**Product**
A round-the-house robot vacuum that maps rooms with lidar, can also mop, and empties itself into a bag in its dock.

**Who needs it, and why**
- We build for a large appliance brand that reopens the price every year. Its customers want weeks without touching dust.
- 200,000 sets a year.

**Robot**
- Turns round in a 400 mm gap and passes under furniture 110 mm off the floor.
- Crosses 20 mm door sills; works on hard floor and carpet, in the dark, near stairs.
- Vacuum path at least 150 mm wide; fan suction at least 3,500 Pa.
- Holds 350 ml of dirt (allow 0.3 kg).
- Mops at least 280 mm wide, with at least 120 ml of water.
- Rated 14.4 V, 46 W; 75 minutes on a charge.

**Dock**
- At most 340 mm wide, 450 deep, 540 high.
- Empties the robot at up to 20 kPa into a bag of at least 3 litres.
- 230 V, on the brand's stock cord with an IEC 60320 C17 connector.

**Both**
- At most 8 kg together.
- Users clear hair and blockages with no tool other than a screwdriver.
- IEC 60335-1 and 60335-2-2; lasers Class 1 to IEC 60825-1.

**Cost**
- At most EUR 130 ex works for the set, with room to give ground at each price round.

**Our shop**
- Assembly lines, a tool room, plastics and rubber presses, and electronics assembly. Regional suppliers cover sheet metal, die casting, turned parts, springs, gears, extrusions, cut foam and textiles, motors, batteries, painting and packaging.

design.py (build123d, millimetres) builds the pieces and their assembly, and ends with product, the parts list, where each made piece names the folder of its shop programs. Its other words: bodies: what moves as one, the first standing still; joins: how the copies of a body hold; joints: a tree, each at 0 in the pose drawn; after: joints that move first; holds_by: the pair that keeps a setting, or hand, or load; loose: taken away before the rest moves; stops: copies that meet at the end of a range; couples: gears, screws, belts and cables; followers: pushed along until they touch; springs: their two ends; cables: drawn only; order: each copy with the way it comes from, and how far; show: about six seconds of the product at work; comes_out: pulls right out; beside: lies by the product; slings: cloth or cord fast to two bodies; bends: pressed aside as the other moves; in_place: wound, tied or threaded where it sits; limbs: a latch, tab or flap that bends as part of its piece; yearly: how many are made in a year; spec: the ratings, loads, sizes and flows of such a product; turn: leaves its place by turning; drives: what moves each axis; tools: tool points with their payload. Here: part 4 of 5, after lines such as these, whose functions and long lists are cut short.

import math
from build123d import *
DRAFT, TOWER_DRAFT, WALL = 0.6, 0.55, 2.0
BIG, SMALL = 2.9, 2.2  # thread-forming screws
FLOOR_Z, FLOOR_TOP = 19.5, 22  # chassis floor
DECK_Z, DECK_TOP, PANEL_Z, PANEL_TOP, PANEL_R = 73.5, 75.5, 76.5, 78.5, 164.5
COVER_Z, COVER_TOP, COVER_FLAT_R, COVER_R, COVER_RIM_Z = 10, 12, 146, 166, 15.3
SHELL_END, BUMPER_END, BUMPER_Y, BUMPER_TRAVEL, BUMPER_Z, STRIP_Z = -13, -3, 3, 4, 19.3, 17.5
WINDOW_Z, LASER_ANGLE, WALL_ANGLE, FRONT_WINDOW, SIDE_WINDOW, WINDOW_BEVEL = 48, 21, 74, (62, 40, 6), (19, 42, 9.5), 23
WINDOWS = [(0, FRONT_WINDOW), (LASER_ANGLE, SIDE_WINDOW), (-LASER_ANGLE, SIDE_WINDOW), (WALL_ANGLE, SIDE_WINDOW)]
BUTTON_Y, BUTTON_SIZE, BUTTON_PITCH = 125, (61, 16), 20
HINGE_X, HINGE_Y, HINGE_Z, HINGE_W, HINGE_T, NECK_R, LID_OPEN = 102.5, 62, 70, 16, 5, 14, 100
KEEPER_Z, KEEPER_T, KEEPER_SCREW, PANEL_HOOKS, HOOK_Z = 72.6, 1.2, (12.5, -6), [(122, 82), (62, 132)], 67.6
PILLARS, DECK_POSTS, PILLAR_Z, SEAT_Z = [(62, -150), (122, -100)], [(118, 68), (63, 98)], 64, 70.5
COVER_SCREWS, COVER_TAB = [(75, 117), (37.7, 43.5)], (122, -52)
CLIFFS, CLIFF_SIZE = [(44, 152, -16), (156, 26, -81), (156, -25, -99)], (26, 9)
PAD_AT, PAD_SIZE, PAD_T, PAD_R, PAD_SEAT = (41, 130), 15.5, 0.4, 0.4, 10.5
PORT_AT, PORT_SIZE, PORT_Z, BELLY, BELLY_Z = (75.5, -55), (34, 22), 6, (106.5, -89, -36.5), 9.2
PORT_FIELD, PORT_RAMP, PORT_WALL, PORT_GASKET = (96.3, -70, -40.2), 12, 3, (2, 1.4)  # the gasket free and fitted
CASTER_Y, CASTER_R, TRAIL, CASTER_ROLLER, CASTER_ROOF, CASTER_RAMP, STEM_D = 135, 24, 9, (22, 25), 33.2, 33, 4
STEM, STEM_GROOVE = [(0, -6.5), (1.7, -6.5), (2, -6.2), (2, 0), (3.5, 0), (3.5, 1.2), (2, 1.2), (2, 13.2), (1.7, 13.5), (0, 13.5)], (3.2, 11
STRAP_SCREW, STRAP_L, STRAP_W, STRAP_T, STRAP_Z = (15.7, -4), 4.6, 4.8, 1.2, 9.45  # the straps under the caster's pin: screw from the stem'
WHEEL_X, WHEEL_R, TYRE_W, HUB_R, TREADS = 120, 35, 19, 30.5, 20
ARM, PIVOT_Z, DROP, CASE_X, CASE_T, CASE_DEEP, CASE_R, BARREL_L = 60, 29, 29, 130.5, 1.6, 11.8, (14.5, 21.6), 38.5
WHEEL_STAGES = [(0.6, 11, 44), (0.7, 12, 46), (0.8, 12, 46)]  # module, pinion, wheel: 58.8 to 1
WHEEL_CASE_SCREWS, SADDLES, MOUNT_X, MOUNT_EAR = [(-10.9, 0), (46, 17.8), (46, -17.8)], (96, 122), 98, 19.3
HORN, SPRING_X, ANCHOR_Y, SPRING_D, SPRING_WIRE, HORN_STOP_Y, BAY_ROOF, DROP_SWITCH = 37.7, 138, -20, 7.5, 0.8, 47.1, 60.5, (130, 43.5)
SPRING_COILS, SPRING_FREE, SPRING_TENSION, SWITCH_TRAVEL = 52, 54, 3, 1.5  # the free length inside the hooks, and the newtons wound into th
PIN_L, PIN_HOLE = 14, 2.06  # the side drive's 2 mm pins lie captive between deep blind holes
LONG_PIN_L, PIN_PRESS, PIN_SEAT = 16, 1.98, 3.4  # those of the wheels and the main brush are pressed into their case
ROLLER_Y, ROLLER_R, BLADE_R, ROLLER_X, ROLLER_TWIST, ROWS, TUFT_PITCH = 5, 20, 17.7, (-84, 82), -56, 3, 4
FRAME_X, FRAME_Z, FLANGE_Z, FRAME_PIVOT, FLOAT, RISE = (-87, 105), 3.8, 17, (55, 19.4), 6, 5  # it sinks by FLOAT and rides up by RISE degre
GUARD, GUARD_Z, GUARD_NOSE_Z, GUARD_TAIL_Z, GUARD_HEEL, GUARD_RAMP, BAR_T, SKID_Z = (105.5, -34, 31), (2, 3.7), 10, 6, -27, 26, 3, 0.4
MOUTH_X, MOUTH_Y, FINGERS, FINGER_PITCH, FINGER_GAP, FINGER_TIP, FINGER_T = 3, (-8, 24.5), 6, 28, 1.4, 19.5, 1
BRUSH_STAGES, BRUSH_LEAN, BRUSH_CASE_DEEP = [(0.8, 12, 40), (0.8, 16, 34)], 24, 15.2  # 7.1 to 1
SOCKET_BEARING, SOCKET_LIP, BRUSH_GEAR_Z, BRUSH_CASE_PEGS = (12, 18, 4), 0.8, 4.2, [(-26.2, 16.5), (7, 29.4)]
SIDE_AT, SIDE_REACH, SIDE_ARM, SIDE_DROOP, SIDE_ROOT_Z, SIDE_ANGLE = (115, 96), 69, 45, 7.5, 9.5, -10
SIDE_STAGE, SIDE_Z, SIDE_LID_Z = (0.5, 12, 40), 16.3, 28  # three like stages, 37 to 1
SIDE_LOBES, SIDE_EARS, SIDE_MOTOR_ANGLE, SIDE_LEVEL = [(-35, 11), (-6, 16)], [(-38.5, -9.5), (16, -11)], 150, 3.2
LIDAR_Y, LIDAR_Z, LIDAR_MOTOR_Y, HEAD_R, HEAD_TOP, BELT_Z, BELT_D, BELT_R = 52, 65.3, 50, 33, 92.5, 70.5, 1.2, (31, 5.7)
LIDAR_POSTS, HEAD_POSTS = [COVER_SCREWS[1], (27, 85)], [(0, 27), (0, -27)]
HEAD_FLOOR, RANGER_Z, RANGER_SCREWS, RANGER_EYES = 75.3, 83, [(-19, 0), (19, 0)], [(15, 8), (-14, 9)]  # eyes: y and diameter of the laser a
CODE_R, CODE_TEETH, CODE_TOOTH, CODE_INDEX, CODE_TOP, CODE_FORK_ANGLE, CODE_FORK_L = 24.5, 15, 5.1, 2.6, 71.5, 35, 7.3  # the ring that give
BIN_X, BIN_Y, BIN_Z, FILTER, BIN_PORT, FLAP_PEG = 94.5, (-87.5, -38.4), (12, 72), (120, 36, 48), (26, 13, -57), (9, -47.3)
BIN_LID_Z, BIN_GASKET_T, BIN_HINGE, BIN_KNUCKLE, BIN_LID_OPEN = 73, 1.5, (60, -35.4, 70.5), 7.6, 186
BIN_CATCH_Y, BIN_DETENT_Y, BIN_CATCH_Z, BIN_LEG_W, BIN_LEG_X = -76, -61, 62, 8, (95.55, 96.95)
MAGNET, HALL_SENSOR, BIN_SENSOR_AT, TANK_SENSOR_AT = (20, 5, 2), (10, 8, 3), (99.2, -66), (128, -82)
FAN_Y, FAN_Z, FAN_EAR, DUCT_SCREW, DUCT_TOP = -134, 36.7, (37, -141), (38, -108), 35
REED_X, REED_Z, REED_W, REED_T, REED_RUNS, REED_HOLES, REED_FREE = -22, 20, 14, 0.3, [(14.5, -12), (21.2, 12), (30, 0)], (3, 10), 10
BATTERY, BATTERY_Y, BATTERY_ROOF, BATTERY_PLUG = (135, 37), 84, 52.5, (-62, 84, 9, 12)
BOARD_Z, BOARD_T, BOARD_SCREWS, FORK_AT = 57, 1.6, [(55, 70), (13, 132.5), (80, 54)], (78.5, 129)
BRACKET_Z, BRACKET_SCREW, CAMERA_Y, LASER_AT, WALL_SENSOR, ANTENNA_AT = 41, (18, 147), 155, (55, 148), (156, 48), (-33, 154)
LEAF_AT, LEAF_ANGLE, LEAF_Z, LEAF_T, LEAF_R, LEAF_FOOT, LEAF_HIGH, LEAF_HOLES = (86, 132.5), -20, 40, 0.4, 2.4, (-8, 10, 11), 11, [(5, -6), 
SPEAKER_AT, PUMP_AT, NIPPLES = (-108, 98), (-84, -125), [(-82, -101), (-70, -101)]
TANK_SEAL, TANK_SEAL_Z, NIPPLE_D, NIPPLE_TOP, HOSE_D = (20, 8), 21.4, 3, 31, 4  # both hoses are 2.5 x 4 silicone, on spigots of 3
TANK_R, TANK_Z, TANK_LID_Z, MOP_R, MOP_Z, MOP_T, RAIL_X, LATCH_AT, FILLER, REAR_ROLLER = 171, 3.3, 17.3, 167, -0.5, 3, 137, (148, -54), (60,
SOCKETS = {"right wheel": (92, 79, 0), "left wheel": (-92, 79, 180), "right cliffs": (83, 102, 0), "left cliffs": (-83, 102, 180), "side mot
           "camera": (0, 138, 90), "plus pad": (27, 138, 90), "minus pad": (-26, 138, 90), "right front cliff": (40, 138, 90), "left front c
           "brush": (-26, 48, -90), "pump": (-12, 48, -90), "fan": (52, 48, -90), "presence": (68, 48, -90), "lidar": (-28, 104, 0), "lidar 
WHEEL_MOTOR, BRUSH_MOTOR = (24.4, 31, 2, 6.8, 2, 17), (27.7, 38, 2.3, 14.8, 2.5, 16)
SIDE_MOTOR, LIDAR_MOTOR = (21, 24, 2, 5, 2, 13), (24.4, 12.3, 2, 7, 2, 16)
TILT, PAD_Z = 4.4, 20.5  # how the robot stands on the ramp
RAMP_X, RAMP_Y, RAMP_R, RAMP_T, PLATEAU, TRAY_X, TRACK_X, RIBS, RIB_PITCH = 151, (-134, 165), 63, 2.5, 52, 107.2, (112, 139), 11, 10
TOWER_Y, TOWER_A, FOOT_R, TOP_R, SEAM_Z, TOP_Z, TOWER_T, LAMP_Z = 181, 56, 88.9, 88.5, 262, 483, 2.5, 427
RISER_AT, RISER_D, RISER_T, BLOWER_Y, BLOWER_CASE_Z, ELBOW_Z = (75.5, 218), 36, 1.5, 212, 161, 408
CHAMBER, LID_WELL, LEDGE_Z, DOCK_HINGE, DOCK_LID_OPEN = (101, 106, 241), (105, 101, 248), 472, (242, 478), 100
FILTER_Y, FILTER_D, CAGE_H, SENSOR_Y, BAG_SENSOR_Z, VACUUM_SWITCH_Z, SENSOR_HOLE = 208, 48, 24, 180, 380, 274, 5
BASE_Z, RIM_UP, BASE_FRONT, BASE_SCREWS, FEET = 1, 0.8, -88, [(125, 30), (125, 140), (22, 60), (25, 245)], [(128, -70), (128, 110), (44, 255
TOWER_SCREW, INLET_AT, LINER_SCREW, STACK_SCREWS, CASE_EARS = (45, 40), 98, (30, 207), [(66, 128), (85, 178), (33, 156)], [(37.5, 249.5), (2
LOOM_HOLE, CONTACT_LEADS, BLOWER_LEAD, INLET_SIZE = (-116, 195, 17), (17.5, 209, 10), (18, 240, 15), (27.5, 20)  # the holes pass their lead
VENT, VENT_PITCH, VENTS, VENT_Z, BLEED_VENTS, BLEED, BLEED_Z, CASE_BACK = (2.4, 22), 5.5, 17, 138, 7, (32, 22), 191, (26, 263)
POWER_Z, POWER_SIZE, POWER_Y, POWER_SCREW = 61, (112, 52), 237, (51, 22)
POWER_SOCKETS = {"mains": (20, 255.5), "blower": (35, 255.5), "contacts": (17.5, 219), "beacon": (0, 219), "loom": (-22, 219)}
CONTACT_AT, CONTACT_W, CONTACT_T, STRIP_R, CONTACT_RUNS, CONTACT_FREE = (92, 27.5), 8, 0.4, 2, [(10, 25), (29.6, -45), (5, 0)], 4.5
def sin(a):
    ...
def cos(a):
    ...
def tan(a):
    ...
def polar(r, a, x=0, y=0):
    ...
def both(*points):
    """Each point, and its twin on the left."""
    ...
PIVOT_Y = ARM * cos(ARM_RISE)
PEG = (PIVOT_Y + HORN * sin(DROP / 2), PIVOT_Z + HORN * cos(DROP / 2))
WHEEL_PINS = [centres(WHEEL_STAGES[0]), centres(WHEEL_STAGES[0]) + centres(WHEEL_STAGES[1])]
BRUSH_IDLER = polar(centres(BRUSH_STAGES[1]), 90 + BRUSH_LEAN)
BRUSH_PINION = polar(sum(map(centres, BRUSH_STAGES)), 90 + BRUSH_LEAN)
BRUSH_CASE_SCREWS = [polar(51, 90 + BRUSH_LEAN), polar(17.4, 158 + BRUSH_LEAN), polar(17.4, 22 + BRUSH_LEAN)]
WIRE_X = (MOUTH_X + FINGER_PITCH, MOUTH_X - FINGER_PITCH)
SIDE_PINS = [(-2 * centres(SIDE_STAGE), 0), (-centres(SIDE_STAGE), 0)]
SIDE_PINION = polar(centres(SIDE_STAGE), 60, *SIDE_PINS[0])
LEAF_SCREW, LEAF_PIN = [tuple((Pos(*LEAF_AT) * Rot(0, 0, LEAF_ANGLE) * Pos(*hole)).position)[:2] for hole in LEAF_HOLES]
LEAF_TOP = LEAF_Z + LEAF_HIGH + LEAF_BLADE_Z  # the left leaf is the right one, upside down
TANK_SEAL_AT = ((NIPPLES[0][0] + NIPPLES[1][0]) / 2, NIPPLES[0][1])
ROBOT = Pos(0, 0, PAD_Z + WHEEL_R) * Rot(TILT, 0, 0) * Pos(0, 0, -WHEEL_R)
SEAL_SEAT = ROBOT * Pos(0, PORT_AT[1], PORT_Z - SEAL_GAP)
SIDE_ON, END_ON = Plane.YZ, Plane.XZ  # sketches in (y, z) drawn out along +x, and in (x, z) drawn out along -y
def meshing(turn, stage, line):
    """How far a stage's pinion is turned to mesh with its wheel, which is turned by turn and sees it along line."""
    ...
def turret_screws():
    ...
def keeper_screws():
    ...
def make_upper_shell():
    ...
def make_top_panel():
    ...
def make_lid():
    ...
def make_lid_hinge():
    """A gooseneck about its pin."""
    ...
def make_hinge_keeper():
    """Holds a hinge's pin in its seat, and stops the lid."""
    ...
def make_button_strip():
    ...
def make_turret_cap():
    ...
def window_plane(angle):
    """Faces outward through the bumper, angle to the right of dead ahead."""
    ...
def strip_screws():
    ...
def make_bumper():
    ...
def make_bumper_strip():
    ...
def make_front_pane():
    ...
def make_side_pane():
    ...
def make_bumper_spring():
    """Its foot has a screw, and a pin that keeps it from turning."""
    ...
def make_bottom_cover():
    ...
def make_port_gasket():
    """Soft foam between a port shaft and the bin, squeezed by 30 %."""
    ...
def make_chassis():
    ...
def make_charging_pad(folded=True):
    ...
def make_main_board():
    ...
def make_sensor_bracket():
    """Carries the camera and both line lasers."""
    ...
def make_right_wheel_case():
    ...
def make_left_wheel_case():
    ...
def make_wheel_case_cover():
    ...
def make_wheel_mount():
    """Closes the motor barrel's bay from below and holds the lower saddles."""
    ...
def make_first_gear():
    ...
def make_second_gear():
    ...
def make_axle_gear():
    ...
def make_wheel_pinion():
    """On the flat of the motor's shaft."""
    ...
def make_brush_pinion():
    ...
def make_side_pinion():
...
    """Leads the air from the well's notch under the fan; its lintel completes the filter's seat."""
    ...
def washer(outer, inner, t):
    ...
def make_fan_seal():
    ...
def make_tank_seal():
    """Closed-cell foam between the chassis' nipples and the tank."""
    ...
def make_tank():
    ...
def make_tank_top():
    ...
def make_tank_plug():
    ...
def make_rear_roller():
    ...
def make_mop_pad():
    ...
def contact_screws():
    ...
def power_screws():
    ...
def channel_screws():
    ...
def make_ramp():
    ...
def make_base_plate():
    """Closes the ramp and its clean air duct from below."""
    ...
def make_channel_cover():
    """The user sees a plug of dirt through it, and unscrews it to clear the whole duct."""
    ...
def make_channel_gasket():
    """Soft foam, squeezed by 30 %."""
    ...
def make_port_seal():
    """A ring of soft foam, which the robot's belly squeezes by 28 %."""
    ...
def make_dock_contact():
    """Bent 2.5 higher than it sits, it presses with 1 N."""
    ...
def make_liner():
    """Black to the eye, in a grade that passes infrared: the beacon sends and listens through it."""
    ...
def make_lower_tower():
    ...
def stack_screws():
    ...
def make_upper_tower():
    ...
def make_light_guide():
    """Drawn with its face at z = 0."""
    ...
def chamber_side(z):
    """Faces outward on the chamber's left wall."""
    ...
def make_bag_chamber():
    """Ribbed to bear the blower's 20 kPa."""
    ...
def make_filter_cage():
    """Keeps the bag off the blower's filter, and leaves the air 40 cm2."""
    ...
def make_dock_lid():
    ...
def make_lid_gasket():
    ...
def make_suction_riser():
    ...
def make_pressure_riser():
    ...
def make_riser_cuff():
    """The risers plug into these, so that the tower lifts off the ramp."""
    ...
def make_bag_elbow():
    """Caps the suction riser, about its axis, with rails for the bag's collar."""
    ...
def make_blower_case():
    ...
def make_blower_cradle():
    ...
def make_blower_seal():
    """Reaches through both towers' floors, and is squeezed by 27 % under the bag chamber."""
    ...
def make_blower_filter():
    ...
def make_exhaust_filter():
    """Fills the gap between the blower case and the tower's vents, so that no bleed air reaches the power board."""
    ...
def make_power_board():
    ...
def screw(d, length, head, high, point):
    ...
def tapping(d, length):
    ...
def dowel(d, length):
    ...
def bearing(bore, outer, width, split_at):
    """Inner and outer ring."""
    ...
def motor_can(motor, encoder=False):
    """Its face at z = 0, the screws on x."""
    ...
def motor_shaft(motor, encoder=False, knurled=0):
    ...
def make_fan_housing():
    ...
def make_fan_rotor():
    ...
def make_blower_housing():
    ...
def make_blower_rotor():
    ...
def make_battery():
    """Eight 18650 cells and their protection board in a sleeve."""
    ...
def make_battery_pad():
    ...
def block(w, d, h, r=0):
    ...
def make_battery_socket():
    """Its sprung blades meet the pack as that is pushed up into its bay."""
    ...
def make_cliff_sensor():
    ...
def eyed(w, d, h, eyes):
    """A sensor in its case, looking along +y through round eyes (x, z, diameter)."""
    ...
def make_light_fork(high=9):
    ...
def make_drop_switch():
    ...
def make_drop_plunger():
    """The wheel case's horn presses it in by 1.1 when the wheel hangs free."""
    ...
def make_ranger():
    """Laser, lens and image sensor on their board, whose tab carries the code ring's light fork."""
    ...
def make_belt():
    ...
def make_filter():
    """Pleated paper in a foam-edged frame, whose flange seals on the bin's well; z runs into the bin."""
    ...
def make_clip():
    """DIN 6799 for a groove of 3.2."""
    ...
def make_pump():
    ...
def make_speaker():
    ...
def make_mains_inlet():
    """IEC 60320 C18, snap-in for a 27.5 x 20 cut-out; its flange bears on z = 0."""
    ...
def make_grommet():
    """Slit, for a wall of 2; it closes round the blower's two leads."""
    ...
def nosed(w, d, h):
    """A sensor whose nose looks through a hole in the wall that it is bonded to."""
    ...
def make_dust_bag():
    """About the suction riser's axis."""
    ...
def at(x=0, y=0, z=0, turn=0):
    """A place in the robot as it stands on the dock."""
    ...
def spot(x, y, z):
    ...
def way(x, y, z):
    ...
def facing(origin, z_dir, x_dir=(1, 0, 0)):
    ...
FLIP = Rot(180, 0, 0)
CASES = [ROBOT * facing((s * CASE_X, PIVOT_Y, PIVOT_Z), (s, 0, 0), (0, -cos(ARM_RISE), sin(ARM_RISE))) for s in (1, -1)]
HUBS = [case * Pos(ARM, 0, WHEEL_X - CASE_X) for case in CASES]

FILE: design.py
BRUSH_CASE = ROBOT * facing((FRAME_X[0], ROLLER_Y, ROLLER_R), (-1, 0, 0), (0, -1, 0))
ROLLER = at(sum(ROLLER_X) / 2, ROLLER_Y, ROLLER_R)
IDLE_END = ROBOT * facing((ROLLER_X[1], ROLLER_Y, ROLLER_R), (1, 0, 0), (0, 1, 0))
SIDE, LIDAR, CASTER = at(*SIDE_AT), at(0, LIDAR_Y), at(0, CASTER_Y)
SIDE_MOTOR_AT = SIDE * Pos(*SIDE_PINION, SIDE_LID_Z + 1.6) * Rot(0, 0, SIDE_MOTOR_ANGLE) * FLIP
BRUSH_MOTOR_AT = BRUSH_CASE * Pos(*BRUSH_PINION) * Rot(0, 0, BRUSH_LEAN)
LIDAR_MOTOR_AT = LIDAR * Pos(0, LIDAR_MOTOR_Y, LIDAR_Z)
MOP = Pos(-150, 190, -MOP_Z) * Rot(0, 0, -90)  # for vacuuming, the mop module is slid off its rails and lies by the dock
BLOWER = Pos(0, BLOWER_Y, BLOWER_CASE_Z + WALL + 4)
LAMP = facing((0, TOWER_Y - TOP_R + (TOP_Z - LAMP_Z) * tan(TOWER_DRAFT), LAMP_Z), (0, -cos(TOWER_DRAFT), -sin(TOWER_DRAFT)))
GUARD_LIP = at(0, GUARD[2], GUARD_NOSE_Z) * Rot(GUARD_RAMP, 0, 0)
BIN_END = BIN_X - WALL - (BIN_Z[1] - BIN_Z[0] - WALL) * tan(DRAFT)  # inside, on its floor
LID_SENSOR_Z = LEDGE_Z + 3


def tower_back(x, z):
    return facing((x, TOWER_Y + FOOT_R - z * tan(TOWER_DRAFT), z), (0, cos(TOWER_DRAFT), sin(TOWER_DRAFT)))


def train(turn, stages, lines):
    """How far each gear is turned, from the last one back to the motor's pinion."""
    turns = [turn]
    for stage, line in zip(stages[::-1], lines):
        turns.append(meshing(turns[-1], stage, line))
    return [Rot(0, 0, t) for t in turns]


WHEEL_TURNS = train(0, WHEEL_STAGES, (180, 180, 180))
BRUSH_TURNS = train(0, BRUSH_STAGES, (90 + BRUSH_LEAN, 90 + BRUSH_LEAN))
SIDE_TURNS = train(SIDE_ANGLE, [SIDE_STAGE] * 3, (180, 180, 60))

if __name__ == "__main__":
    big, small, long_screw = tapping(BIG, 9.5), tapping(SMALL, 6.5), tapping(BIG, 13)
    m2, m25 = screw(2, 4, 4, 1.6, False), screw(2.5, 5, 5, 2.1, False)
    gear_pin, long_pin, keeper, cuff, plunger = dowel(2, PIN_L), dowel(2, LONG_PIN_L), make_hinge_keeper(), make_riser_cuff(), make_drop_plunger()
    lidar_rings, roller_rings, socket_rings = bearing(17, 26, 5, 19.9), bearing(5, 11, 5, 6.9), bearing(*SOCKET_BEARING, 14)
    port_gasket, finger, magnet, hall = make_port_gasket(), make_guard_lip(), block(*MAGNET), block(*HALL_SENSOR)
    hinge, side_pane, leaf, charging_pad, cliff = make_lid_hinge(), make_side_pane(), make_bumper_spring(), make_charging_pad(), make_cliff_sensor()
    case_cover, mount, first_gear, second_gear, axle_gear = make_wheel_case_cover(), make_wheel_mount(), make_first_gear(), make_second_gear(), make_axle_gear()
    wheel_pinion, hub, tyre, wheel_spring, drop_switch = make_wheel_pinion(), make_wheel_hub(), make_tyre(), make_wheel_spring(), make_drop_switch()
    wheel_motor, wheel_rotor, bush = motor_can(WHEEL_MOTOR, True), motor_shaft(WHEEL_MOTOR, True), washer(13, 10.02, 7)
    bristles, wire, side_gear, tuft = make_bristle_row(), make_guard_wire(), make_side_gear(), make_side_tuft()
    fork, laser, tape = make_light_fork(), eyed(9.8, 10.8, 20, [(0, 12, 6)]), block(60, 20, TANK_Z - MOP_Z - MOP_T)
    port_seal, contact, foot, lid_pin, strap = make_port_seal(), make_dock_contact(), block(12, 12, BASE_Z, 5.9), dowel(3, 8), make_caster_strap()
    assembly = Compound(children=[
        make_ramp(),  # Ramp-1
        make_base_plate(),  # Base plate-1
        *[Pos(*xy, BASE_Z + 2) * FLIP * big for xy in both(*BASE_SCREWS)],  # Base screw
        make_channel_cover(),  # Channel cover-1
        Pos(0, 0, BASE_Z + 2) * make_channel_gasket(),  # Channel gasket-1
        *[Pos(*xy, BASE_Z + 2) * FLIP * small for xy in channel_screws()],  # Channel screw
        *[Pos(*xy) * foot for xy in both(*FEET)],  # Foot
        *[Pos(x, 0) * SEAL_SEAT * port_seal for x, _ in both(PORT_AT)],  # Port seal
        *[Pos(x, *CONTACT_AT) * Rot(0, 0, 90) * contact for x in (PAD_AT[0], -PAD_AT[0])],  # Dock contact
        *[Pos(*xy, CONTACT_AT[1] + CONTACT_T) * small for xy in contact_screws()],  # Contact screw
        make_liner(),  # Liner-1
        *[Pos(*xy, PLATEAU + WALL) * small for xy in both(LINER_SCREW)],  # Liner screw
        Pos(0, 207, PLATEAU) * Rot(0, 0, 180) * eyed(19.8, 4.8, 28, [(-5, 22, 5), (5, 22, 5), (0, 13, 5)]),  # Beacon-1
        Pos(0, POWER_Y, POWER_Z) * make_power_board(),  # Power board-1
        *[Pos(*xy, POWER_Z + BOARD_T) * small for xy in power_screws()],  # Power board screw
        *[Pos(*xy, PLATEAU) * cuff for xy in both(RISER_AT)],  # Riser cuff
        Pos(*RISER_AT, PLATEAU) * make_suction_riser(),  # Suction riser-1
        Pos(-RISER_AT[0], RISER_AT[1], PLATEAU) * make_pressure_riser(),  # Pressure riser-1
        make_lower_tower(),  # Lower tower-1
        *[tower_back(*xz) * big for xz in both(TOWER_SCREW)],  # Tower screw
        tower_back(0, INLET_AT) * make_mains_inlet(),  # Mains inlet-1
        make_blower_case(),  # Blower case-1
        *[Pos(*xy, SEAM_Z) * big for xy in CASE_EARS],  # Blower case screw
        Pos(*BLOWER_LEAD[:2], BLOWER_CASE_Z) * make_grommet(),  # Grommet-1
        facing((0, CASE_BACK[1] - (SEAM_Z - TOWER_T - BLEED_Z) * tan(DRAFT), BLEED_Z), (0, cos(DRAFT), -sin(DRAFT))) * make_exhaust_filter(),  # Exhaust filter-1
        BLOWER * Pos(0, 0, -4) * make_blower_cradle(),  # Blower cradle-1
        BLOWER * make_blower_housing(),  # Blower-1
        BLOWER * make_blower_rotor(),  # Blower rotor-1
        BLOWER * Pos(0, 0, 92) * make_blower_seal(),  # Blower seal-1
        make_upper_tower(),  # Upper tower-1
        LAMP * make_light_guide(),  # Light guide-1
        LAMP * Pos(0, 0, -TOWER_T - 3.5) * block(16, 7, 2),  # Status lamp-1
        make_bag_chamber(),  # Bag chamber-1
        *[Pos(*xy, SEAM_Z - TOWER_T) * FLIP * long_screw for xy in stack_screws()],  # Chamber screw
        Pos(0, FILTER_Y, SEAM_Z + TOWER_T + WALL) * make_blower_filter(),  # Blower filter-1
        Pos(0, FILTER_Y, SEAM_Z + TOWER_T + WALL) * make_filter_cage(),  # Filter cage-1
        chamber_side(BAG_SENSOR_Z) * nosed(12, 10, 5),  # Bag sensor-1
        chamber_side(VACUUM_SWITCH_Z) * nosed(14, 14, 8),  # Vacuum switch-1
        facing((-LID_WELL[0] - 2.4 + (TOP_Z - WALL - LID_SENSOR_Z) * tan(DRAFT), SENSOR_Y, LID_SENSOR_Z), (-cos(DRAFT), 0, -sin(DRAFT)), (0, 1, 0)) * hall,  # Lid sensor-1
        Pos(*RISER_AT) * make_bag_elbow(),  # Bag elbow-1
        Pos(*RISER_AT) * make_dust_bag(),  # Dust bag-1
        Pos(0, 0, LEDGE_Z) * make_lid_gasket(),  # Lid gasket-1
        make_dock_lid(),  # Dock lid-1
        Pos(-CHAMBER[0] + 5, SENSOR_Y, TOP_Z - TOWER_T - MAGNET[2]) * Rot(0, 0, 90) * magnet,  # Lid magnet-1
        *[facing((s * (LID_WELL[0] - 4.8), *DOCK_HINGE), (s, 0, 0), (0, 1, 0)) * lid_pin for s in (1, -1)],  # Dock lid pin

        ROBOT * make_chassis(),  # Chassis-1
        ROBOT * make_bottom_cover(),  # Bottom cover-1
        *[at(*xy, BIN_Z[0] - PORT_GASKET[1]) * port_gasket for xy in both(PORT_AT)],  # Port gasket
        *[at(*xyz) * FLIP * big for xyz in both(*[(*xy, 14) for xy in COVER_SCREWS], (*COVER_TAB, FLOOR_Z - 2))],  # Cover screw
        ROBOT * make_upper_shell(),  # Upper shell-1
        *[at(*xy, PILLAR_Z - WALL) * FLIP * big for xy in both(*PILLARS)],  # Shell screw
        *[at(*xy, SEAT_Z + 2) * big for xy in both(*DECK_POSTS)],  # Deck screw
        ROBOT * make_top_panel(),  # Top panel-1
        at(0, BUTTON_Y) * make_button_strip(),  # Button strip-1
        LIDAR * make_turret_cap(),  # Turret cap-1
        *[at(*xy, DECK_Z) * FLIP * small for xy in turret_screws()],  # Turret screw
        ROBOT * make_lid(),  # Lid-1
        *[at(x, HINGE_Y, HINGE_Z) * Location(SIDE_ON) * hinge for x in (HINGE_X, -HINGE_X)],  # Lid hinge
        *[at(x, HINGE_Y, KEEPER_Z) * keeper for x in (HINGE_X, -HINGE_X)],  # Hinge keeper
        *[at(*xy, KEEPER_Z + KEEPER_T) * small for xy in keeper_screws()],  # Keeper screw
        ROBOT * make_bumper(),  # Bumper-1
        ROBOT * make_bumper_strip(),  # Bumper strip-1
        *[at(*xy, STRIP_Z) * FLIP * small for xy in strip_screws()],  # Strip screw
        ROBOT * Location(window_plane(0)) * make_front_pane(),  # Front pane-1
        *[ROBOT * Location(window_plane(angle)) * side_pane for angle, _ in WINDOWS[1:]],  # Side pane
        at(*LEAF_AT, LEAF_Z, LEAF_ANGLE) * leaf,  # Bumper spring-1
        at(-LEAF_AT[0], LEAF_AT[1], LEAF_TOP, -LEAF_ANGLE) * Rot(0, 180, 0) * leaf,  # Bumper spring-2
        *[at(s * LEAF_SCREW[0], LEAF_SCREW[1], z) * small for s, z in ((1, LEAF_Z + LEAF_T), (-1, LEAF_TOP))],  # Spring screw
        *[at(*xy, PAD_SEAT - PAD_T) * charging_pad for xy in both(PAD_AT)],  # Charging pad
        *[at(s * x, y, 0, s * a) * cliff for x, y, a in CLIFFS for s in (1, -1)],  # Cliff sensor

        at(*WALL_SENSOR, FLOOR_TOP, -WALL_ANGLE) * eyed(9.8, 7.8, 40, [(0, 18, 6), (0, 33, 6)]),  # Wall sensor-1
        ROBOT * make_sensor_bracket(),  # Sensor bracket-1
        *[at(*xy, BRACKET_Z + WALL) * small for xy in both(BRACKET_SCREW)],  # Bracket screw
        at(0, CAMERA_Y, BRACKET_Z + WALL) * eyed(23.8, 9.8, 20, [(0, 12, 9), (-8.5, 12, 4), (8.5, 12, 4)]),  # Camera-1
        *[at(s * LASER_AT[0], LASER_AT[1], BRACKET_Z + WALL, -s * LASER_ANGLE) * laser for s in (1, -1)],  # Line laser
        at(*ANTENNA_AT, BRACKET_Z + WALL) * block(24, 6, 0.4),  # Antenna-1
        at(0, 0, BOARD_Z) * make_main_board(),  # Main board-1
        *[at(*xy, BOARD_Z + BOARD_T) * small for xy in both(*BOARD_SCREWS)],  # Board screw
        *[at(*xy, BOARD_Z + BOARD_T) * fork for xy in both(FORK_AT)],  # Light fork
        at(0, BATTERY_Y, COVER_TOP + BATTERY[1] / 2) * make_battery(),  # Battery-1
        at(0, BATTERY_Y, COVER_TOP + BATTERY[1] - 0.3) * make_battery_pad(),  # Battery pad-1
        at(*BATTERY_PLUG[:2]) * make_battery_socket(),  # Battery socket-1
        at(*TANK_SEAL_AT, TANK_SEAL_Z - 3) * make_tank_seal(),  # Tank seal-1
        at(*SPEAKER_AT, FLOOR_TOP) * make_speaker(),  # Speaker-1
        at(*PUMP_AT, FLOOR_TOP) * make_pump(),  # Pump-1
        ROBOT * facing((BIN_SENSOR_AT[0] - HALL_SENSOR[2] / 2, BIN_SENSOR_AT[1], FLOOR_TOP + HALL_SENSOR[1] / 2), (1, 0, 0), (0, 1, 0)) * hall,  # Bin sensor-1
        at(*TANK_SENSOR_AT, FLOOR_TOP) * hall,  # Tank sensor-1

        CASES[0] * make_right_wheel_case(),  # Right wheel case-1
        CASES[1] * make_left_wheel_case(),  # Left wheel case-1
        *[case * case_cover for case in CASES],  # Wheel case cover
        *[case * Pos(*xy, CASE_DEEP + 1.7) * small for case in CASES for xy in WHEEL_CASE_SCREWS],  # Wheel case screw
        *[case * Rot(0, 0, 90) * wheel_motor for case in CASES],  # Wheel motor
        *[case * WHEEL_TURNS[3] * wheel_rotor for case in CASES],  # Wheel rotor
        *[case * Pos(0, s * WHEEL_MOTOR[5] / 2, CASE_T) * m2 for case in CASES for s in (1, -1)],  # Wheel motor screw
        *[case * Pos(0, 0, 1.9) * WHEEL_TURNS[3] * wheel_pinion for case in CASES],  # Wheel pinion
        *[case * Pos(x, 0, CASE_T - PIN_SEAT) * long_pin for case in CASES for x in WHEEL_PINS],  # Wheel gear pin
        *[case * Pos(WHEEL_PINS[0], 0) * WHEEL_TURNS[2] * first_gear for case in CASES],  # First gear
        *[case * Pos(WHEEL_PINS[1], 0) * WHEEL_TURNS[1] * second_gear for case in CASES],  # Second gear
        *[case * Pos(ARM, 0) * axle_gear for case in CASES],  # Axle gear
        *[case * Pos(ARM, 0, -7) * bush for case in CASES],  # Axle bush
        *[place * hub for place in HUBS],  # Wheel hub
        *[place * tyre for place in HUBS],  # Tyre
        *[place * Pos(0, 0, -7) * FLIP * big for place in HUBS],  # Hub screw
        *[place * mount for place in (ROBOT, at(0, 2 * PIVOT_Y, 0, 180))],  # Wheel mount
        *[at(x, PIVOT_Y + s * MOUNT_EAR, FLOOR_Z - 2) * FLIP * big for x in (MOUNT_X, -MOUNT_X) for s in (1, -1)],  # Mount screw
        *[ROBOT * facing((x, ANCHOR_Y + 2, PEG[1]), (0, 1, 0)) * wheel_spring for x in (SPRING_X, -SPRING_X)],  # Wheel spring
        *[at(*xy, BAY_ROOF) * drop_switch for xy in both(DROP_SWITCH)],  # Drop switch
        *[at(*xy, BAY_ROOF) * plunger for xy in both(DROP_SWITCH)],  # Drop plunger

        CASTER * make_caster_fork(),  # Caster fork-1
        CASTER * Pos(0, 0, CASTER_ROOF - 1.2) * make_caster_stem(),  # Caster stem-1
        CASTER * Pos(0, 0, CASTER_ROOF - 1.2 + STEM_GROOVE[1] + 0.02) * make_clip(),  # Caster clip-1
        CASTER * Pos(0, -TRAIL, CASTER_ROLLER[0] / 2) * Location(SIDE_ON) * make_caster_roller(),  # Caster roller-1
        CASTER * Pos(-16, -TRAIL, CASTER_ROLLER[0] / 2) * Location(SIDE_ON) * dowel(3, 32),  # Caster pin-1
        *[CASTER * Pos(*xy, STRAP_Z - STRAP_T) * strap for xy in both(STRAP_SCREW)],  # Caster strap
        *[CASTER * Pos(*xy, STRAP_Z - STRAP_T) * FLIP * small for xy in both(STRAP_SCREW)],  # Caster screw

        ROBOT * make_brush_frame(),  # Brush frame-1
        BRUSH_CASE * make_brush_case(),  # Brush case-1
        *[BRUSH_CASE * Pos(*xy, 1.8) * small for xy in brush_lugs()],  # Frame screw
        BRUSH_CASE * make_brush_case_cover(),  # Brush case cover-1
        *[BRUSH_CASE * Pos(*xy, BRUSH_CASE_DEEP + 1.8) * small for xy in BRUSH_CASE_SCREWS],  # Brush case screw
        BRUSH_MOTOR_AT * motor_can(BRUSH_MOTOR),  # Brush motor-1
        BRUSH_MOTOR_AT * motor_shaft(BRUSH_MOTOR),  # Brush rotor-1
        *[BRUSH_MOTOR_AT * Pos(s * BRUSH_MOTOR[5] / 2, 0, 1.8) * m25 for s in (1, -1)],  # Brush motor screw
        BRUSH_CASE * Pos(*BRUSH_PINION, BRUSH_CASE_DEEP - 5.5) * BRUSH_TURNS[2] * make_brush_pinion(),  # Brush pinion-1
        BRUSH_CASE * Pos(*BRUSH_IDLER, 0.7) * long_pin,  # Brush gear pin-1
        BRUSH_CASE * Pos(*BRUSH_IDLER) * BRUSH_TURNS[1] * make_brush_gear(),  # Brush gear-1
        BRUSH_CASE * make_socket_gear(),  # Socket gear-1
        BRUSH_CASE * Pos(0, 0, SOCKET_LIP) * socket_rings[0],  # Socket bearing inner-1
        BRUSH_CASE * Pos(0, 0, SOCKET_LIP) * socket_rings[1],  # Socket bearing outer-1
        ROLLER * make_roller_tube(),  # Roller tube-1
        ROLLER * make_roller_sleeve(),  # Roller sleeve-1
        *[ROLLER * Rot(360 * k / ROWS, 0, 0) * bristles for k in range(ROWS)],  # Bristle row
        BRUSH_CASE * Pos(0, 0, FRAME_X[0] - ROLLER_X[0]) * make_drive_plug(),  # Drive plug-1
        IDLE_END * make_idle_plug(),  # Idle plug-1
        IDLE_END * Pos(0, 0, 4.5) * roller_rings[0],  # Roller bearing inner-1
        IDLE_END * Pos(0, 0, 4.5) * roller_rings[1],  # Roller bearing outer-1
        IDLE_END * make_bearing_cap(),  # Bearing cap-1
        ROBOT * make_brush_guard(),  # Brush guard-1
        *[GUARD_LIP * Pos(MOUTH_X + (k - FINGERS / 2) * FINGER_PITCH, 0) * finger for k in range(FINGERS)],  # Guard lip
        *[at(x) * wire for x in WIRE_X],  # Guard wire
        ROBOT * make_brush_duct(),  # Brush duct-1

        SIDE * make_side_case(),  # Side case-1
        *[SIDE * Pos(*xy, FLOOR_Z - 2) * FLIP * small for xy in SIDE_EARS],  # Side case screw
        SIDE * make_side_case_lid(),  # Side case lid-1
        *[SIDE * Pos(*xy, SIDE_LID_Z + 1.6) * small for xy in SIDE_LOBES],  # Side lid screw
        SIDE_MOTOR_AT * motor_can(SIDE_MOTOR),  # Side motor-1
        SIDE_MOTOR_AT * motor_shaft(SIDE_MOTOR, knurled=3),  # Side rotor-1
        *[SIDE_MOTOR_AT * Pos(s * SIDE_MOTOR[5] / 2, 0, 1.6) * m2 for s in (1, -1)],  # Side motor screw
        SIDE * Pos(*SIDE_PINION, SIDE_LID_Z - 3.3) * SIDE_TURNS[3] * make_side_pinion(),  # Side pinion-1
        *[SIDE * Pos(*xy, SIDE_Z - 0.1) * gear_pin for xy in SIDE_PINS],  # Side gear pin
        *[SIDE * Pos(*SIDE_PINS[k], SIDE_Z + 1.9 + (1 - k) * SIDE_LEVEL) * SIDE_TURNS[2 - k] * side_gear for k in (0, 1)],  # Side gear
        SIDE * SIDE_TURNS[0] * make_side_shaft(),  # Side shaft-1
        SIDE * SIDE_TURNS[0] * make_side_brush(),  # Side brush-1
        *[SIDE * SIDE_TURNS[0] * Location(side_arm_plane(k)) * tuft for k in range(3)],  # Side tuft

        LIDAR * make_lidar_base(),  # Lidar base-1
        *[LIDAR * Pos(*xy, LIDAR_Z + WALL) * small for xy in lidar_ears()],  # Lidar screw
        LIDAR_MOTOR_AT * motor_can(LIDAR_MOTOR),  # Lidar motor-1
        LIDAR_MOTOR_AT * motor_shaft(LIDAR_MOTOR),  # Lidar rotor-1
        *[LIDAR_MOTOR_AT * Pos(s * LIDAR_MOTOR[5] / 2, 0, WALL) * m2 for s in (1, -1)],  # Lidar motor screw
        LIDAR * Pos(0, LIDAR_MOTOR_Y, BELT_Z) * make_lidar_pulley(),  # Lidar pulley-1
        LIDAR * Pos(0, 0, BELT_Z) * make_belt(),  # Lidar belt-1
        LIDAR * Pos(0, 0, LIDAR_Z + 3) * lidar_rings[0],  # Lidar bearing inner-1
        LIDAR * Pos(0, 0, LIDAR_Z + 3) * lidar_rings[1],  # Lidar bearing outer-1
        LIDAR * Pos(0, 0, LIDAR_Z + 5) * washer(12.9, 6, 2.8),  # Fixed coil-1
        LIDAR * Pos(0, 0, HEAD_FLOOR - 1.7) * washer(21.9, 8, 1.7),  # Turning coil-1
        LIDAR * make_lidar_head(),  # Lidar head-1
        LIDAR * make_ranger(),  # Ranger-1
        LIDAR * Pos(*polar(CODE_R, CODE_FORK_ANGLE), HEAD_FLOOR) * Rot(0, 0, CODE_FORK_ANGLE) * FLIP * make_light_fork(CODE_FORK_L),  # Code fork-1
        *[LIDAR * Pos(*xy, HEAD_FLOOR + 1.6) * small for xy in RANGER_SCREWS],  # Ranger screw
        LIDAR * make_lidar_head_cap(),  # Lidar head cap-1
        *[LIDAR * Pos(*xy, HEAD_TOP) * small for xy in HEAD_POSTS],  # Head cap screw

        ROBOT * make_bin(),  # Bin-1
        ROBOT * make_bin_lid(),  # Bin lid-1
        at(0, 0, BIN_LID_Z - BIN_GASKET_T) * make_bin_gasket(),  # Bin gasket-1
        *[at(x - PIN_L / 2, y, z) * Location(SIDE_ON) * gear_pin for x, y, z in both(BIN_HINGE)],  # Bin lid pin
        ROBOT * facing((BIN_END + MAGNET[0] / 2 * tan(DRAFT), BIN_SENSOR_AT[1], BIN_Z[0] + WALL + MAGNET[0] / 2), (-cos(DRAFT), 0, sin(DRAFT)), (sin(DRAFT), 0, cos(DRAFT))) * magnet,  # Bin magnet-1
        ROBOT * facing((0, BIN_Y[0] + (BIN_Z[1] - FILTER[2]) * tan(DRAFT), FILTER[2]), (0, cos(DRAFT), sin(DRAFT))) * make_filter(),  # Filter-1
        ROBOT * facing((0, BIN_Y[1] - WALL - BIN_Z[1] * tan(DRAFT), 0), (0, cos(DRAFT), -sin(DRAFT)), (-1, 0, 0)) * make_inlet_flap(),  # Inlet flap-1
        at(*PORT_AT, BIN_Z[0]) * make_port_flap(),  # Port flap-1
        at(REED_X, BIN_PORT[2], REED_Z, 180) * make_port_reed(),  # Port reed-1
        at(-PORT_AT[0], BIN_PORT[2], BIN_Z[0] + WALL) * make_reed_pad(),  # Reed pad-1
        *[at(*xy, REED_Z + REED_T) * small for xy in reed_screws()],  # Reed screw
        ROBOT * make_fan_duct(),  # Fan duct-1
        *[at(*xy, DUCT_TOP) * big for xy in both(DUCT_SCREW)],  # Duct screw
        at(0, FAN_Y, DUCT_TOP) * make_fan_seal(),  # Fan seal-1
        at(0, FAN_Y, FAN_Z) * make_fan_housing(),  # Fan-1
        at(0, FAN_Y, FAN_Z) * make_fan_rotor(),  # Fan rotor-1
        *[at(*xy, DUCT_TOP + 12) * big for xy in both(FAN_EAR)],  # Fan screw

        MOP * make_tank(),  # Tank-1
        MOP * make_tank_top(),  # Tank top-1
        MOP * Pos(*TANK_SENSOR_AT, TANK_LID_Z - MAGNET[2]) * Rot(0, 0, 90) * magnet,  # Tank magnet-1
        MOP * Pos(*FILLER, FLOOR_Z - 0.2) * make_tank_plug(),  # Tank plug-1
        MOP * Pos(0, *REAR_ROLLER) * Location(SIDE_ON) * make_rear_roller(),  # Rear roller-1
        MOP * Pos(-7, *REAR_ROLLER) * Location(SIDE_ON) * gear_pin,  # Rear roller pin-1
        *[MOP * Pos(x, y, MOP_Z + MOP_T) * Rot(0, 0, a) * tape for x, y, a in ((0, -125, 0), (128, -86, 55), (-128, -86, -55))],  # Mop tape
        MOP * Pos(0, 0, MOP_Z) * make_mop_pad(),  # Mop pad-1
    ])


# ---- The product ----

def n(name, count=2):
    return [f"{name}-{k}" for k in range(1, count + 1)]


def one(*names):
    return [f"{name}-1" for name in names]


def made(material, finish, *names, **more):
    return {name: {"folder": name.lower().replace(" ", "_"), "material": material, "finish": finish, **more} for name in names}


def bought(what, *names, **more):
    return {name: {"bought": what, **more} for name in names}


def motor(what, size, can, rotor, grams):
    tapped = [{"male": False, "d": size[4], "pitch": {2: 0.4, 2.5: 0.45}[size[4]], "from": [s * size[5] / 2, 0, 0], "to": [s * size[5] / 2, 0, -4]} for s in (1, -1)]
    return {**bought(what, can, material="steel", finish="zinc steel", grams=grams, threads=tapped), **bought(what, rotor, material="steel", finish="steel")}


GRAPHITE, GLOSS, DOCK_GREY, BLACK, IVORY, CHARCOAL = "#55565a plastic", "#4b4c50 plastic", "#6a6b6e plastic", "#151517 plastic", "#e8e6df plastic", "#2c2d30 plastic"
UP, DOWN, FORE, AFT, RIGHT, LEFT = way(0, 0, 1), way(0, 0, -1), way(0, 1, 0), way(0, -1, 0), [1, 0, 0], [-1, 0, 0]
ABOVE, BELOW, BEHIND = [0, 0, 1], [0, 0, -1], [0, 1, 0]
RUN, RUN_SLOPE = 400, 25  # the robot comes away from the dock backward and upward, out of the wheels' cups and over the ports
TURN_Y = -(PAD_Z + RUN * sin(RUN_SLOPE)) / sin(TILT)  # levelled about this line, it stands on the floor
CATCH_OPEN, DETENT_OPEN = 6, 5  # how far the bin's catches and detents bend
WAY_OFF = [(0, 0, 0, 0), (-22, -0.11, -RISE, 1), (-94, -0.95, -RISE, 7.5), (-130, -1.37, 0, 10.5), (-226, -2.46, 0, 9), (-280, -3.2, 0, 0.5), (-RUN, -TILT, 0, 0)]  # slide, turn, brush frame, wheel arms
HANDS = [("right", 1, 1), ("left", 2, -1)]  # name, number of the copy, side


def put(copies, source=UP, travel=60):
    return {"put": copies if isinstance(copies, list) else [copies], "from": source, "travel": travel}


def led_in(copies, *moves):
    return {"put": copies if isinstance(copies, list) else [copies], "path": list(moves)}


def moulded_on(copy):
    return {"put": [copy], "in_place": "poured"}  # it is injected over its insert


def group(name, first, *steps):
    return {"group": name, "steps": [{"put": first if isinstance(first, list) else [first]}, *steps]}


def hinge(name, on, point, axis, **more):
    return {"name": name, "type": "hinge", "on": on, "moves": name, "at": list(point), "axis": axis, **more}


def meshes(joints, copies, stages):
    """The couples of a gear train, from its output back to the motor."""
    return [{"follows": joints[k + 1], "drive": joints[k], "ratio": -stage[2] / stage[1], "between": [copies[k + 1], copies[k]]} for k, stage in enumerate(stages[::-1])]


def of_hand(name, k, count):
    """The copies of a piece that belong to the right (1) or left (2) wheel."""
    return n(name, 2 * count)[(k - 1) * count:k * count]


def wheel_bodies(hand, k):
    return {f"{hand} arm": [f"{hand.title()} wheel case-1", f"Wheel case cover-{k}", f"Wheel motor-{k}", f"Axle bush-{k}", *of_hand("Wheel case screw", k, 3),
                            *of_hand("Wheel motor screw", k, 2), *of_hand("Wheel gear pin", k, 2)],
            f"{hand} wheel": [f"Axle gear-{k}", f"Wheel hub-{k}", f"Tyre-{k}", f"Hub screw-{k}"],
            f"{hand} second gear": [f"Second gear-{k}"], f"{hand} first gear": [f"First gear-{k}"], f"{hand} rotor": [f"Wheel rotor-{k}", f"Wheel pinion-{k}"],
            f"{hand} switch": [f"Drop plunger-{k}"]}


def wheel_joints(hand, k):
    on_case = lambda x: (CASES[k - 1] * Pos(x, 0)).position
    return [hinge(f"{hand} arm", "robot", on_case(0), RIGHT, range=[0, DROP], lifted=True),
            *[hinge(f"{hand} {name}", f"{hand} arm", on_case(x), LEFT) for name, x in zip(("rotor", "first gear", "second gear", "wheel"), (0, *WHEEL_PINS, ARM))],
            {"name": f"{hand} switch", "type": "slide", "on": "robot", "moves": f"{hand} switch", "at": spot(*both(DROP_SWITCH)[k - 1], BAY_ROOF + 4.5), "axis": FORE, "range": [-SWITCH_TRAVEL, 0]}]


def wheel_joins(hand, k):
    case = f"{hand.title()} wheel case-1"
    return [[f"Wheel pinion-{k}", f"Wheel rotor-{k}", "press"], [f"Tyre-{k}", f"Wheel hub-{k}", "overmould"], *[[copy, case, "press"] for copy in (f"Axle bush-{k}", *of_hand("Wheel gear pin", k, 2))]]


def bin_limb(name, side, y, bend):
    """A leg of the bin's lid, whose tip bends outward (1) or inward (-1)."""
    x0, x1 = sorted(side * x for x in (BIN_X + 0.1, BIN_LEG_X[1] + 1))
    return {"name": name, "of": "Bin lid-1", "box": [[x0, y - BIN_LEG_W / 2 - 1, BIN_CATCH_Z - 4], [x1, y + BIN_LEG_W / 2 + 1, BIN_LID_Z - 0.1]],
            "at": spot(side * sum(BIN_LEG_X) / 2, y, BIN_LID_Z), "axis": FORE if side * bend < 0 else AFT, "range": [0, CATCH_OPEN if bend > 0 else DETENT_OPEN]}


def wheel_steps(hand, k, side):
    out, inside = [side, 0, 0], [-side, 0, 0]
    return [group(f"{hand} wheel", f"Wheel hub-{k}", moulded_on(f"Tyre-{k}")),
            group(f"{hand} drive", f"{hand.title()} wheel case-1", put([f"Axle bush-{k}", f"Wheel motor-{k}", f"Wheel rotor-{k}"], inside),
                  put(of_hand("Wheel motor screw", k, 2) + of_hand("Wheel gear pin", k, 2), out, 30), *[put(f"{name}-{k}", out, 35) for name in ("Wheel pinion", "First gear", "Axle gear", "Second gear", "Wheel case cover")],
                  put(of_hand("Wheel case screw", k, 3), out, 15), put(f"@{hand} wheel", inside, 50), put(f"Hub screw-{k}", inside, 40)),
            put(f"@{hand} drive", DOWN, 80), put(f"Wheel mount-{k}", DOWN, 40), put(of_hand("Mount screw", k, 2), DOWN, 30), put(f"Wheel spring-{k}", UP, 30)]


def way_of(runs):
    """The points that a cable passes in the bodies named, each with its heading."""
    points = [(body, Vector(p) if body == "dock" else Vector(spot(*p))) for body, *run in runs for p in run]
    legs = [(b[1] - a[1]).normalized() for a, b in zip(points, points[1:])]
    return [(body, p, (a + b).normalized()) for (body, p), a, b in zip(points, (legs[0], *legs), (*legs, legs[-1]))]


def lead(d, finish, *runs):
    return {"d": d, "finish": finish, "through": [[body, list(p), list(heading)] for body, p, heading in way_of(runs)]}


def twin(*runs, side=1):
    """Side -1 lays it on the left."""
    points = way_of([(body, *[(side * x, y, z) for x, y, z in run]) for body, *run in runs])
    across, cores = Vector(RIGHT if abs(points[-1][2].X) < 0.7 else FORE), ([], [])
    for body, p, heading in points[::-1]:
        across = (across - heading * across.dot(heading)).normalized()
        for core, offset in zip(cores, (0.47, -0.47)):
            core.insert(0, [body, list(p + across * offset), list(heading)])
    return [{"d": 0.9, "finish": finish, "through": core} for core, finish in zip(cores, ("red plastic", "black plastic"))]


def cleaning(seconds, scans, sweeps, run, pitch, frame, drop):
    rolled = lambda r: math.degrees(run / r)
    return {"move": {"travel.slide": run, "travel.turn": pitch, "brush frame": frame, "right arm": drop, "left arm": drop, "right wheel": rolled(WHEEL_R), "left wheel": rolled(WHEEL_R),
                     "caster roller": rolled(CASTER_ROLLER[0] / 2), "lidar": 360 * scans, "side brush": 360 * sweeps, "main brush": 720 * sweeps, "fan": 1080 * sweeps}, "seconds": seconds, "steady": True}


def plug(name, out=0):
    """The mouth of a socket on the main board, or a point out in front of it."""
    x, y, angle = SOCKETS[name]
    return (*polar(out, angle, x, y), BOARD_Z + 4)


def terminal(name, dx=0, up=0):
    """The top of a socket on the power board."""
    x, y = POWER_SOCKETS[name]
    return x + dx, y, POWER_Z + 9 + up


def arch(a, b, z):
    """Up from a, over a half circle that stands on the height z, and down to b."""
    r = math.dist(a[:2], b[:2]) / 2
    return [a, *[(*[u + (v - u) * (1 - cos(t)) / 2 for u, v in zip(a[:2], b[:2])], z + r * sin(t)) for t in range(0, 181, 45)], b]


def into(name):
    return plug(name, 5), plug(name)


def loom(k):
    """The way of one of the tower's four leads from its hole in the deck to the power board, with a service loop."""
    x, y, pins = LOOM_HOLE[0], LOOM_HOLE[1] + 2.6 * k - 4, (-8, -2, 4, 8)[k]
    return [(x, y, 280), (x, y, 262), (x, y, 250), (x + 2.5 * k - 4, 203, 150), *[(x + 2.5 * k - 4, *polar(-11, t, 214, 80)) for t in (0, 45, 90, 135, 180)], (x + 2.5 * k - 3, 226, 115),
            (-105, 235, 133 + 2.5 * k), (-88, 246, 138 + 2.5 * k), (-60, 244, 132 + 2.5 * k), (-34 + pins, 228, 112), terminal("loom", pins, 20), terminal("loom", pins)]


product = {
    "name": "Lidar robot vacuum with self-emptying dock",
    "yearly": 200000,
    "pieces": {
        **made("ABS V0", DOCK_GREY, "Ramp", "Lower tower"),
        **made("ABS", DOCK_GREY, "Upper tower", "Bag chamber", "Dock lid"),
        **made("ABS", BLACK, "Lidar base", "Lidar head", "Lidar head cap", "Sensor bracket", "Fan duct", "Bag elbow", "Filter cage", "Base plate"),
        **made("ABS V0", BLACK, "Blower case"),
        **made("PC V0", BLACK, "Liner"),  # this and the panes are of a grade that passes infrared
        **made("ABS", GRAPHITE, "Upper shell", "Bumper", "Bumper strip", "Turret cap"),
        **made("PC-ABS", GLOSS, "Top panel", "Lid", "Lid hinge"),
        **made("PC-ABS", CHARCOAL, "Chassis", "Bottom cover", "Right wheel case", "Left wheel case", "Wheel case cover", "Wheel mount", "Wheel hub", "Brush frame",
               "Brush case", "Brush case cover", "Brush guard", "Side case", "Side case lid", "Caster fork"),
        **made("PC", BLACK, "Front pane", "Side pane"),
        **made("PC", "clear", "Bin", "Bin lid", "Light guide", "Channel cover"),
        **made("ABS", CHARCOAL, "Tank", "Tank top"),
        **made("acetal (POM)", IVORY, "First gear", "Second gear", "Axle gear", "Brush gear", "Socket gear", "Side gear", "Side shaft", "Lidar pulley", "Rear roller"),
        **made("acetal (POM)", BLACK, "Caster roller"),
        **made("acetal (POM)", CHARCOAL, "Drive plug", "Idle plug", "Bearing cap"),
        **made("PA6", IVORY, "Wheel pinion"),
        **made("TPU", BLACK, "Tyre"),
        **made("TPU", GRAPHITE, "Side brush"),
        **made("TPE", "#e8641e plastic", "Roller sleeve"),
        **made("silicone", GLOSS, "Button strip", flexible=True),
        **made("silicone", "black rubber", "Inlet flap", "Port flap", "Riser cuff", "Tank plug", "Blower cradle"),
        **made("rubber EPDM", "black rubber", "Brush duct", "Reed pad"),
        **made("rubber EPDM", "#b9bbbe plastic", "Guard lip"),
        **made("foam", "black rubber", "Fan seal", "Battery pad", "Blower seal", "Blower filter", "Exhaust filter", "Lid gasket", "Port seal", "Port gasket", "Bin gasket", "Channel gasket", "Tank seal"),
        **made("felt", "#c9ccd1 plastic", "Mop pad"),
        **made("brass C360", "brass", "Brush pinion", "Side pinion"),
        **made("cold-heading steel C10C", "zinc steel", "Caster stem"),
        **made("stainless steel 304", "stainless steel", "Guard wire"),
        **made("spring steel", "steel", "Wheel spring"),
        **made("stainless spring steel 301", "stainless steel", "Bumper spring", "Port reed", flexible=True),
        **made("stainless spring steel 301", "stainless steel", "Hinge keeper", "Caster strap"),
        **made("phosphor bronze", "nickel", "Dock contact", flexible=True),
        **made("brass C260", "nickel", "Charging pad", set=True),
        **made("aluminium 6063-T6", "aluminium", "Roller tube"),
        **made("PVC", "grey plastic", "Suction riser", "Pressure riser"),
        **made("FR4", "green", "Main board", "Power board"),
        **bought("TAPPING 2.9x9.5", "Base screw", "Tower screw", "Blower case screw", "Cover screw", "Shell screw", "Deck screw", "Hub screw", "Mount screw", "Duct screw", "Fan screw"),
        **bought("TAPPING 2.9x13", "Chamber screw"),
        **bought("TAPPING 2.2x6.5", "Contact screw", "Liner screw", "Power board screw", "Turret screw", "Strip screw", "Spring screw", "Bracket screw", "Board screw", "Wheel case screw",
                 "Frame screw", "Brush case screw", "Side case screw", "Side lid screw", "Lidar screw", "Ranger screw", "Head cap screw", "Keeper screw", "Reed screw", "Channel screw", "Caster screw"),
        **bought("ISO7045 M2x4", "Wheel motor screw", "Side motor screw", "Lidar motor screw"),
        **bought("ISO7045 M2.5x5", "Brush motor screw"),
        **bought("ISO2338 2x16", "Wheel gear pin", "Brush gear pin"),
        **bought("ISO2338 2x14", "Side gear pin"),
        **bought("grooved pin ISO 8742 2 x 14", "Rear roller pin", "Bin lid pin", material="stainless steel 304", finish="stainless steel", grams=0.35),

        **bought("plain dowel pin 3 x 32", "Caster pin", material="stainless steel 304", finish="stainless steel", grams=1.8),
        **bought("grooved pin ISO 8745 3 x 8", "Dock lid pin", material="stainless steel 304", finish="stainless steel", grams=0.45),
        **bought("DIN6799 3.2", "Caster clip"),
        **bought("BEARING 6803", "Lidar bearing inner", "Lidar bearing outer"),
        **bought("BEARING 685", "Roller bearing inner", "Roller bearing outer"),
        **bought("sealed ball bearing 6701-2RS 12 x 18 x 4", "Socket bearing inner", "Socket bearing outer", material="steel", finish="steel", grams=1.5),
        **bought("sintered bronze bush 10 x 13 x 7", "Axle bush", material="sintered bronze", finish="bronze", grams=2.6),
        **motor("DC motor RK-370 14.4 V 5 W 4700 rpm with Hall encoder and flatted shaft", WHEEL_MOTOR, "Wheel motor", "Wheel rotor", 60),
        **motor("DC motor RS-385 14.4 V 12 W 8500 rpm", BRUSH_MOTOR, "Brush motor", "Brush rotor", 78),
        **motor("DC motor RC-260 14.4 V 1.5 W 7400 rpm with knurled shaft", SIDE_MOTOR, "Side motor", "Side rotor", 28),
        **motor("DC motor RF-300 5 V 0.4 W 1500 rpm with knurled shaft", LIDAR_MOTOR, "Lidar motor", "Lidar rotor", 21),
        **bought("brushless suction fan motor 14.4 V 30 W 4000 Pa with driver", "Fan", material="PBT", finish=BLACK, grams=145),
        **bought("brushless suction fan motor 14.4 V 30 W 4000 Pa with driver", "Fan rotor", material="PBT", finish=IVORY, grams=25),
        **bought("vacuum blower motor 230 V 1000 W, double insulated, with thermal cut-out", "Blower", material="steel", finish="zinc steel", grams=560),
        **bought("vacuum blower motor 230 V 1000 W, double insulated, with thermal cut-out", "Blower rotor", material="steel", finish="aluminium", grams=260),
        **bought("lithium-ion battery pack 14.4 V 5200 mAh, 8 x 18650, with protection board and thermistor", "Battery", material="PVC", finish="#2a62b0 plastic", grams=400),
        **bought("diaphragm water pump 5 V 0.6 W", "Pump", material="PA6", finish=IVORY, grams=18),
        **bought("speaker 28 mm 8 ohm 2 W", "Speaker", material="steel", finish=BLACK, grams=7),
        **bought("snap-in infrared cliff sensor 3.3 V", "Cliff sensor", material="PC", finish=BLACK, grams=2.5),
        **bought("infrared wall sensor 3.3 V", "Wall sensor", material="PC", finish=BLACK, grams=4),
        **bought("infrared camera module 3.3 V with dock receivers and sender", "Camera", material="PC", finish=BLACK, grams=7),
        **bought("line laser module 3.3 V class 1", "Line laser", material="PC", finish=BLACK, grams=3),
        **bought("laser triangulation module 5 V class 1, 8 m, with encoder input", "Ranger", material="PC", finish=BLACK, grams=20),
        **bought("inductive power coil 5 V, sending, with optical data receiver", "Fixed coil", material="copper", finish="copper", grams=2),
        **bought("inductive power coil 5 V, receiving, with optical data sender", "Turning coil", material="copper", finish="copper", grams=3),
        **bought("slotted light fork 3.3 V", "Light fork", "Code fork", material="PC", finish=BLACK, grams=0.4),
        **bought("Hall switch module 3 to 5 V", "Bin sensor", "Tank sensor", "Lid sensor", material="PA6", finish=BLACK, grams=0.4),
        **bought("neodymium magnet N42 20 x 5 x 2, epoxy coated", "Bin magnet", "Tank magnet", "Lid magnet", material="steel", finish=BLACK, grams=1.5),
        **bought("reflective infrared sensor 5 V", "Bag sensor", material="PC", finish=BLACK, grams=1),
        **bought("vacuum switch 12 kPa 30 V 0.1 A", "Vacuum switch", material="PA6", finish=BLACK, grams=3),
        **bought("self-adhesive Wi-Fi antenna 2.4 GHz 24 x 6 with U.FL lead", "Antenna", material="FR4", finish=BLACK, grams=0.5),
        **bought("detector switch 30 V 0.1 A", "Drop switch", material="PA6", finish=BLACK, grams=0.4),
        **bought("detector switch 30 V 0.1 A", "Drop plunger", material="acetal (POM)", finish=IVORY, grams=0.1),
        **bought("snap-in blade connector for the battery, 30 V 8 A", "Battery socket", material="PA6", finish=BLACK, grams=1.5),
        **bought("infrared beacon module 5 V with left and right senders and a receiver", "Beacon", material="PC", finish=BLACK, grams=4),
        **bought("LED module 5 V 0.1 W", "Status lamp", material="FR4", finish="white plastic", grams=0.5),
        **bought("snap-in appliance inlet IEC 60320 C18 250 V 10 A", "Mains inlet", material="PA6", finish=BLACK, grams=5),
        **bought("round drive belt 1.2 x 213", "Lidar belt", material="rubber NBR", finish="black rubber", grams=0.3),  # drawn stretched, by 9 %
        **bought("tufted nylon bristle strip", "Bristle row", material="PA6", finish=BLACK, grams=2.5, flexible=True),
        **bought("nylon bristle tuft", "Side tuft", material="PA6", finish=BLACK, grams=0.2, flexible=True),
        **bought("pleated E11 filter 120 x 36 x 10", "Filter", material="foam", finish="white paint", grams=12),
        **bought("fleece dust bag 4 l with collar", "Dust bag", material="felt", finish="white paint", grams=30),
        **bought("self-adhesive hook tape 60 x 20", "Mop tape", material="PA6", finish=BLACK, grams=0.5),
        **bought("slit rubber grommet 15 x 2", "Grommet", material="rubber", finish="black rubber", grams=1.5),
        **bought("self-adhesive rubber foot 12 x 1", "Foot", material="rubber", finish="black rubber", grams=0.2),
    },
    "bodies": {
        "dock": one("Ramp"),
        "dock lid": one("Dock lid", "Lid magnet"),
        "blower": one("Blower rotor"),
        "robot": [*one("Chassis", "Bottom cover", "Upper shell", "Top panel", "Button strip", "Turret cap", "Wall sensor", "Sensor bracket", "Camera", "Main board", "Battery", "Battery pad",
                       "Battery socket", "Tank seal", "Speaker", "Pump", "Brush duct", "Side case", "Side case lid", "Side motor", "Lidar base", "Lidar motor", "Lidar belt", "Lidar bearing inner", "Fixed coil",
                       "Fan duct", "Fan seal", "Fan", "Antenna", "Bin sensor", "Tank sensor"),
                  *[copy for name in ("Bumper spring", "Spring screw", "Charging pad", "Bracket screw", "Line laser", "Light fork", "Wheel mount", "Wheel spring", "Drop switch", "Hinge keeper", "Port gasket",
                                      "Side case screw", "Side lid screw", "Side motor screw", "Side gear pin", "Lidar motor screw", "Duct screw", "Fan screw") for copy in n(name)],
                  *n("Cover screw", 6), *n("Shell screw", 4), *n("Deck screw", 4), *n("Turret screw", 3), *n("Cliff sensor", 6), *n("Board screw", 6), *n("Mount screw", 4), *n("Lidar screw", 4),
                  *n("Keeper screw", 4)],
        **wheel_bodies("right", 1), **wheel_bodies("left", 2),
        "caster": [*one("Caster fork", "Caster stem", "Caster clip", "Caster pin"), *n("Caster strap"), *n("Caster screw")],
        "caster roller": one("Caster roller"),
        "rear roller": one("Rear roller", "Rear roller pin"),
        "brush frame": [*one("Brush frame", "Brush case", "Brush case cover", "Brush motor", "Brush gear pin", "Socket bearing outer", "Roller bearing outer", "Bearing cap", "Brush guard"),
                        *n("Frame screw"), *n("Brush case screw", 3), *n("Brush motor screw"), *n("Guard wire"), *n("Guard lip", FINGERS)],
        "main brush": [*one("Socket gear", "Socket bearing inner", "Roller tube", "Roller sleeve", "Drive plug", "Idle plug", "Roller bearing inner"), *n("Bristle row", ROWS)],
        "brush gear": one("Brush gear"),
        "brush rotor": one("Brush rotor", "Brush pinion"),
        "side brush": [*one("Side shaft", "Side brush"), *n("Side tuft", 3)],
        "side second gear": ["Side gear-2"],
        "side first gear": ["Side gear-1"],
        "side rotor": one("Side rotor", "Side pinion"),
        "lidar": [*one("Lidar head", "Lidar head cap", "Lidar bearing outer", "Turning coil", "Ranger", "Code fork"), *n("Ranger screw"), *n("Head cap screw")],
        "lidar rotor": one("Lidar rotor", "Lidar pulley"),
        "fan": one("Fan rotor"),
        "bumper": [*one("Bumper", "Bumper strip", "Front pane"), *n("Side pane", 3), *n("Strip screw", 6)],
        "lid": ["Lid-1", *n("Lid hinge")],
        "bin": [*one("Bin", "Filter", "Inlet flap", "Port flap", "Port reed", "Reed pad", "Bin magnet"), *n("Reed screw"), *n("Bin lid pin")],
        "bin lid": one("Bin lid", "Bin gasket"),
    },
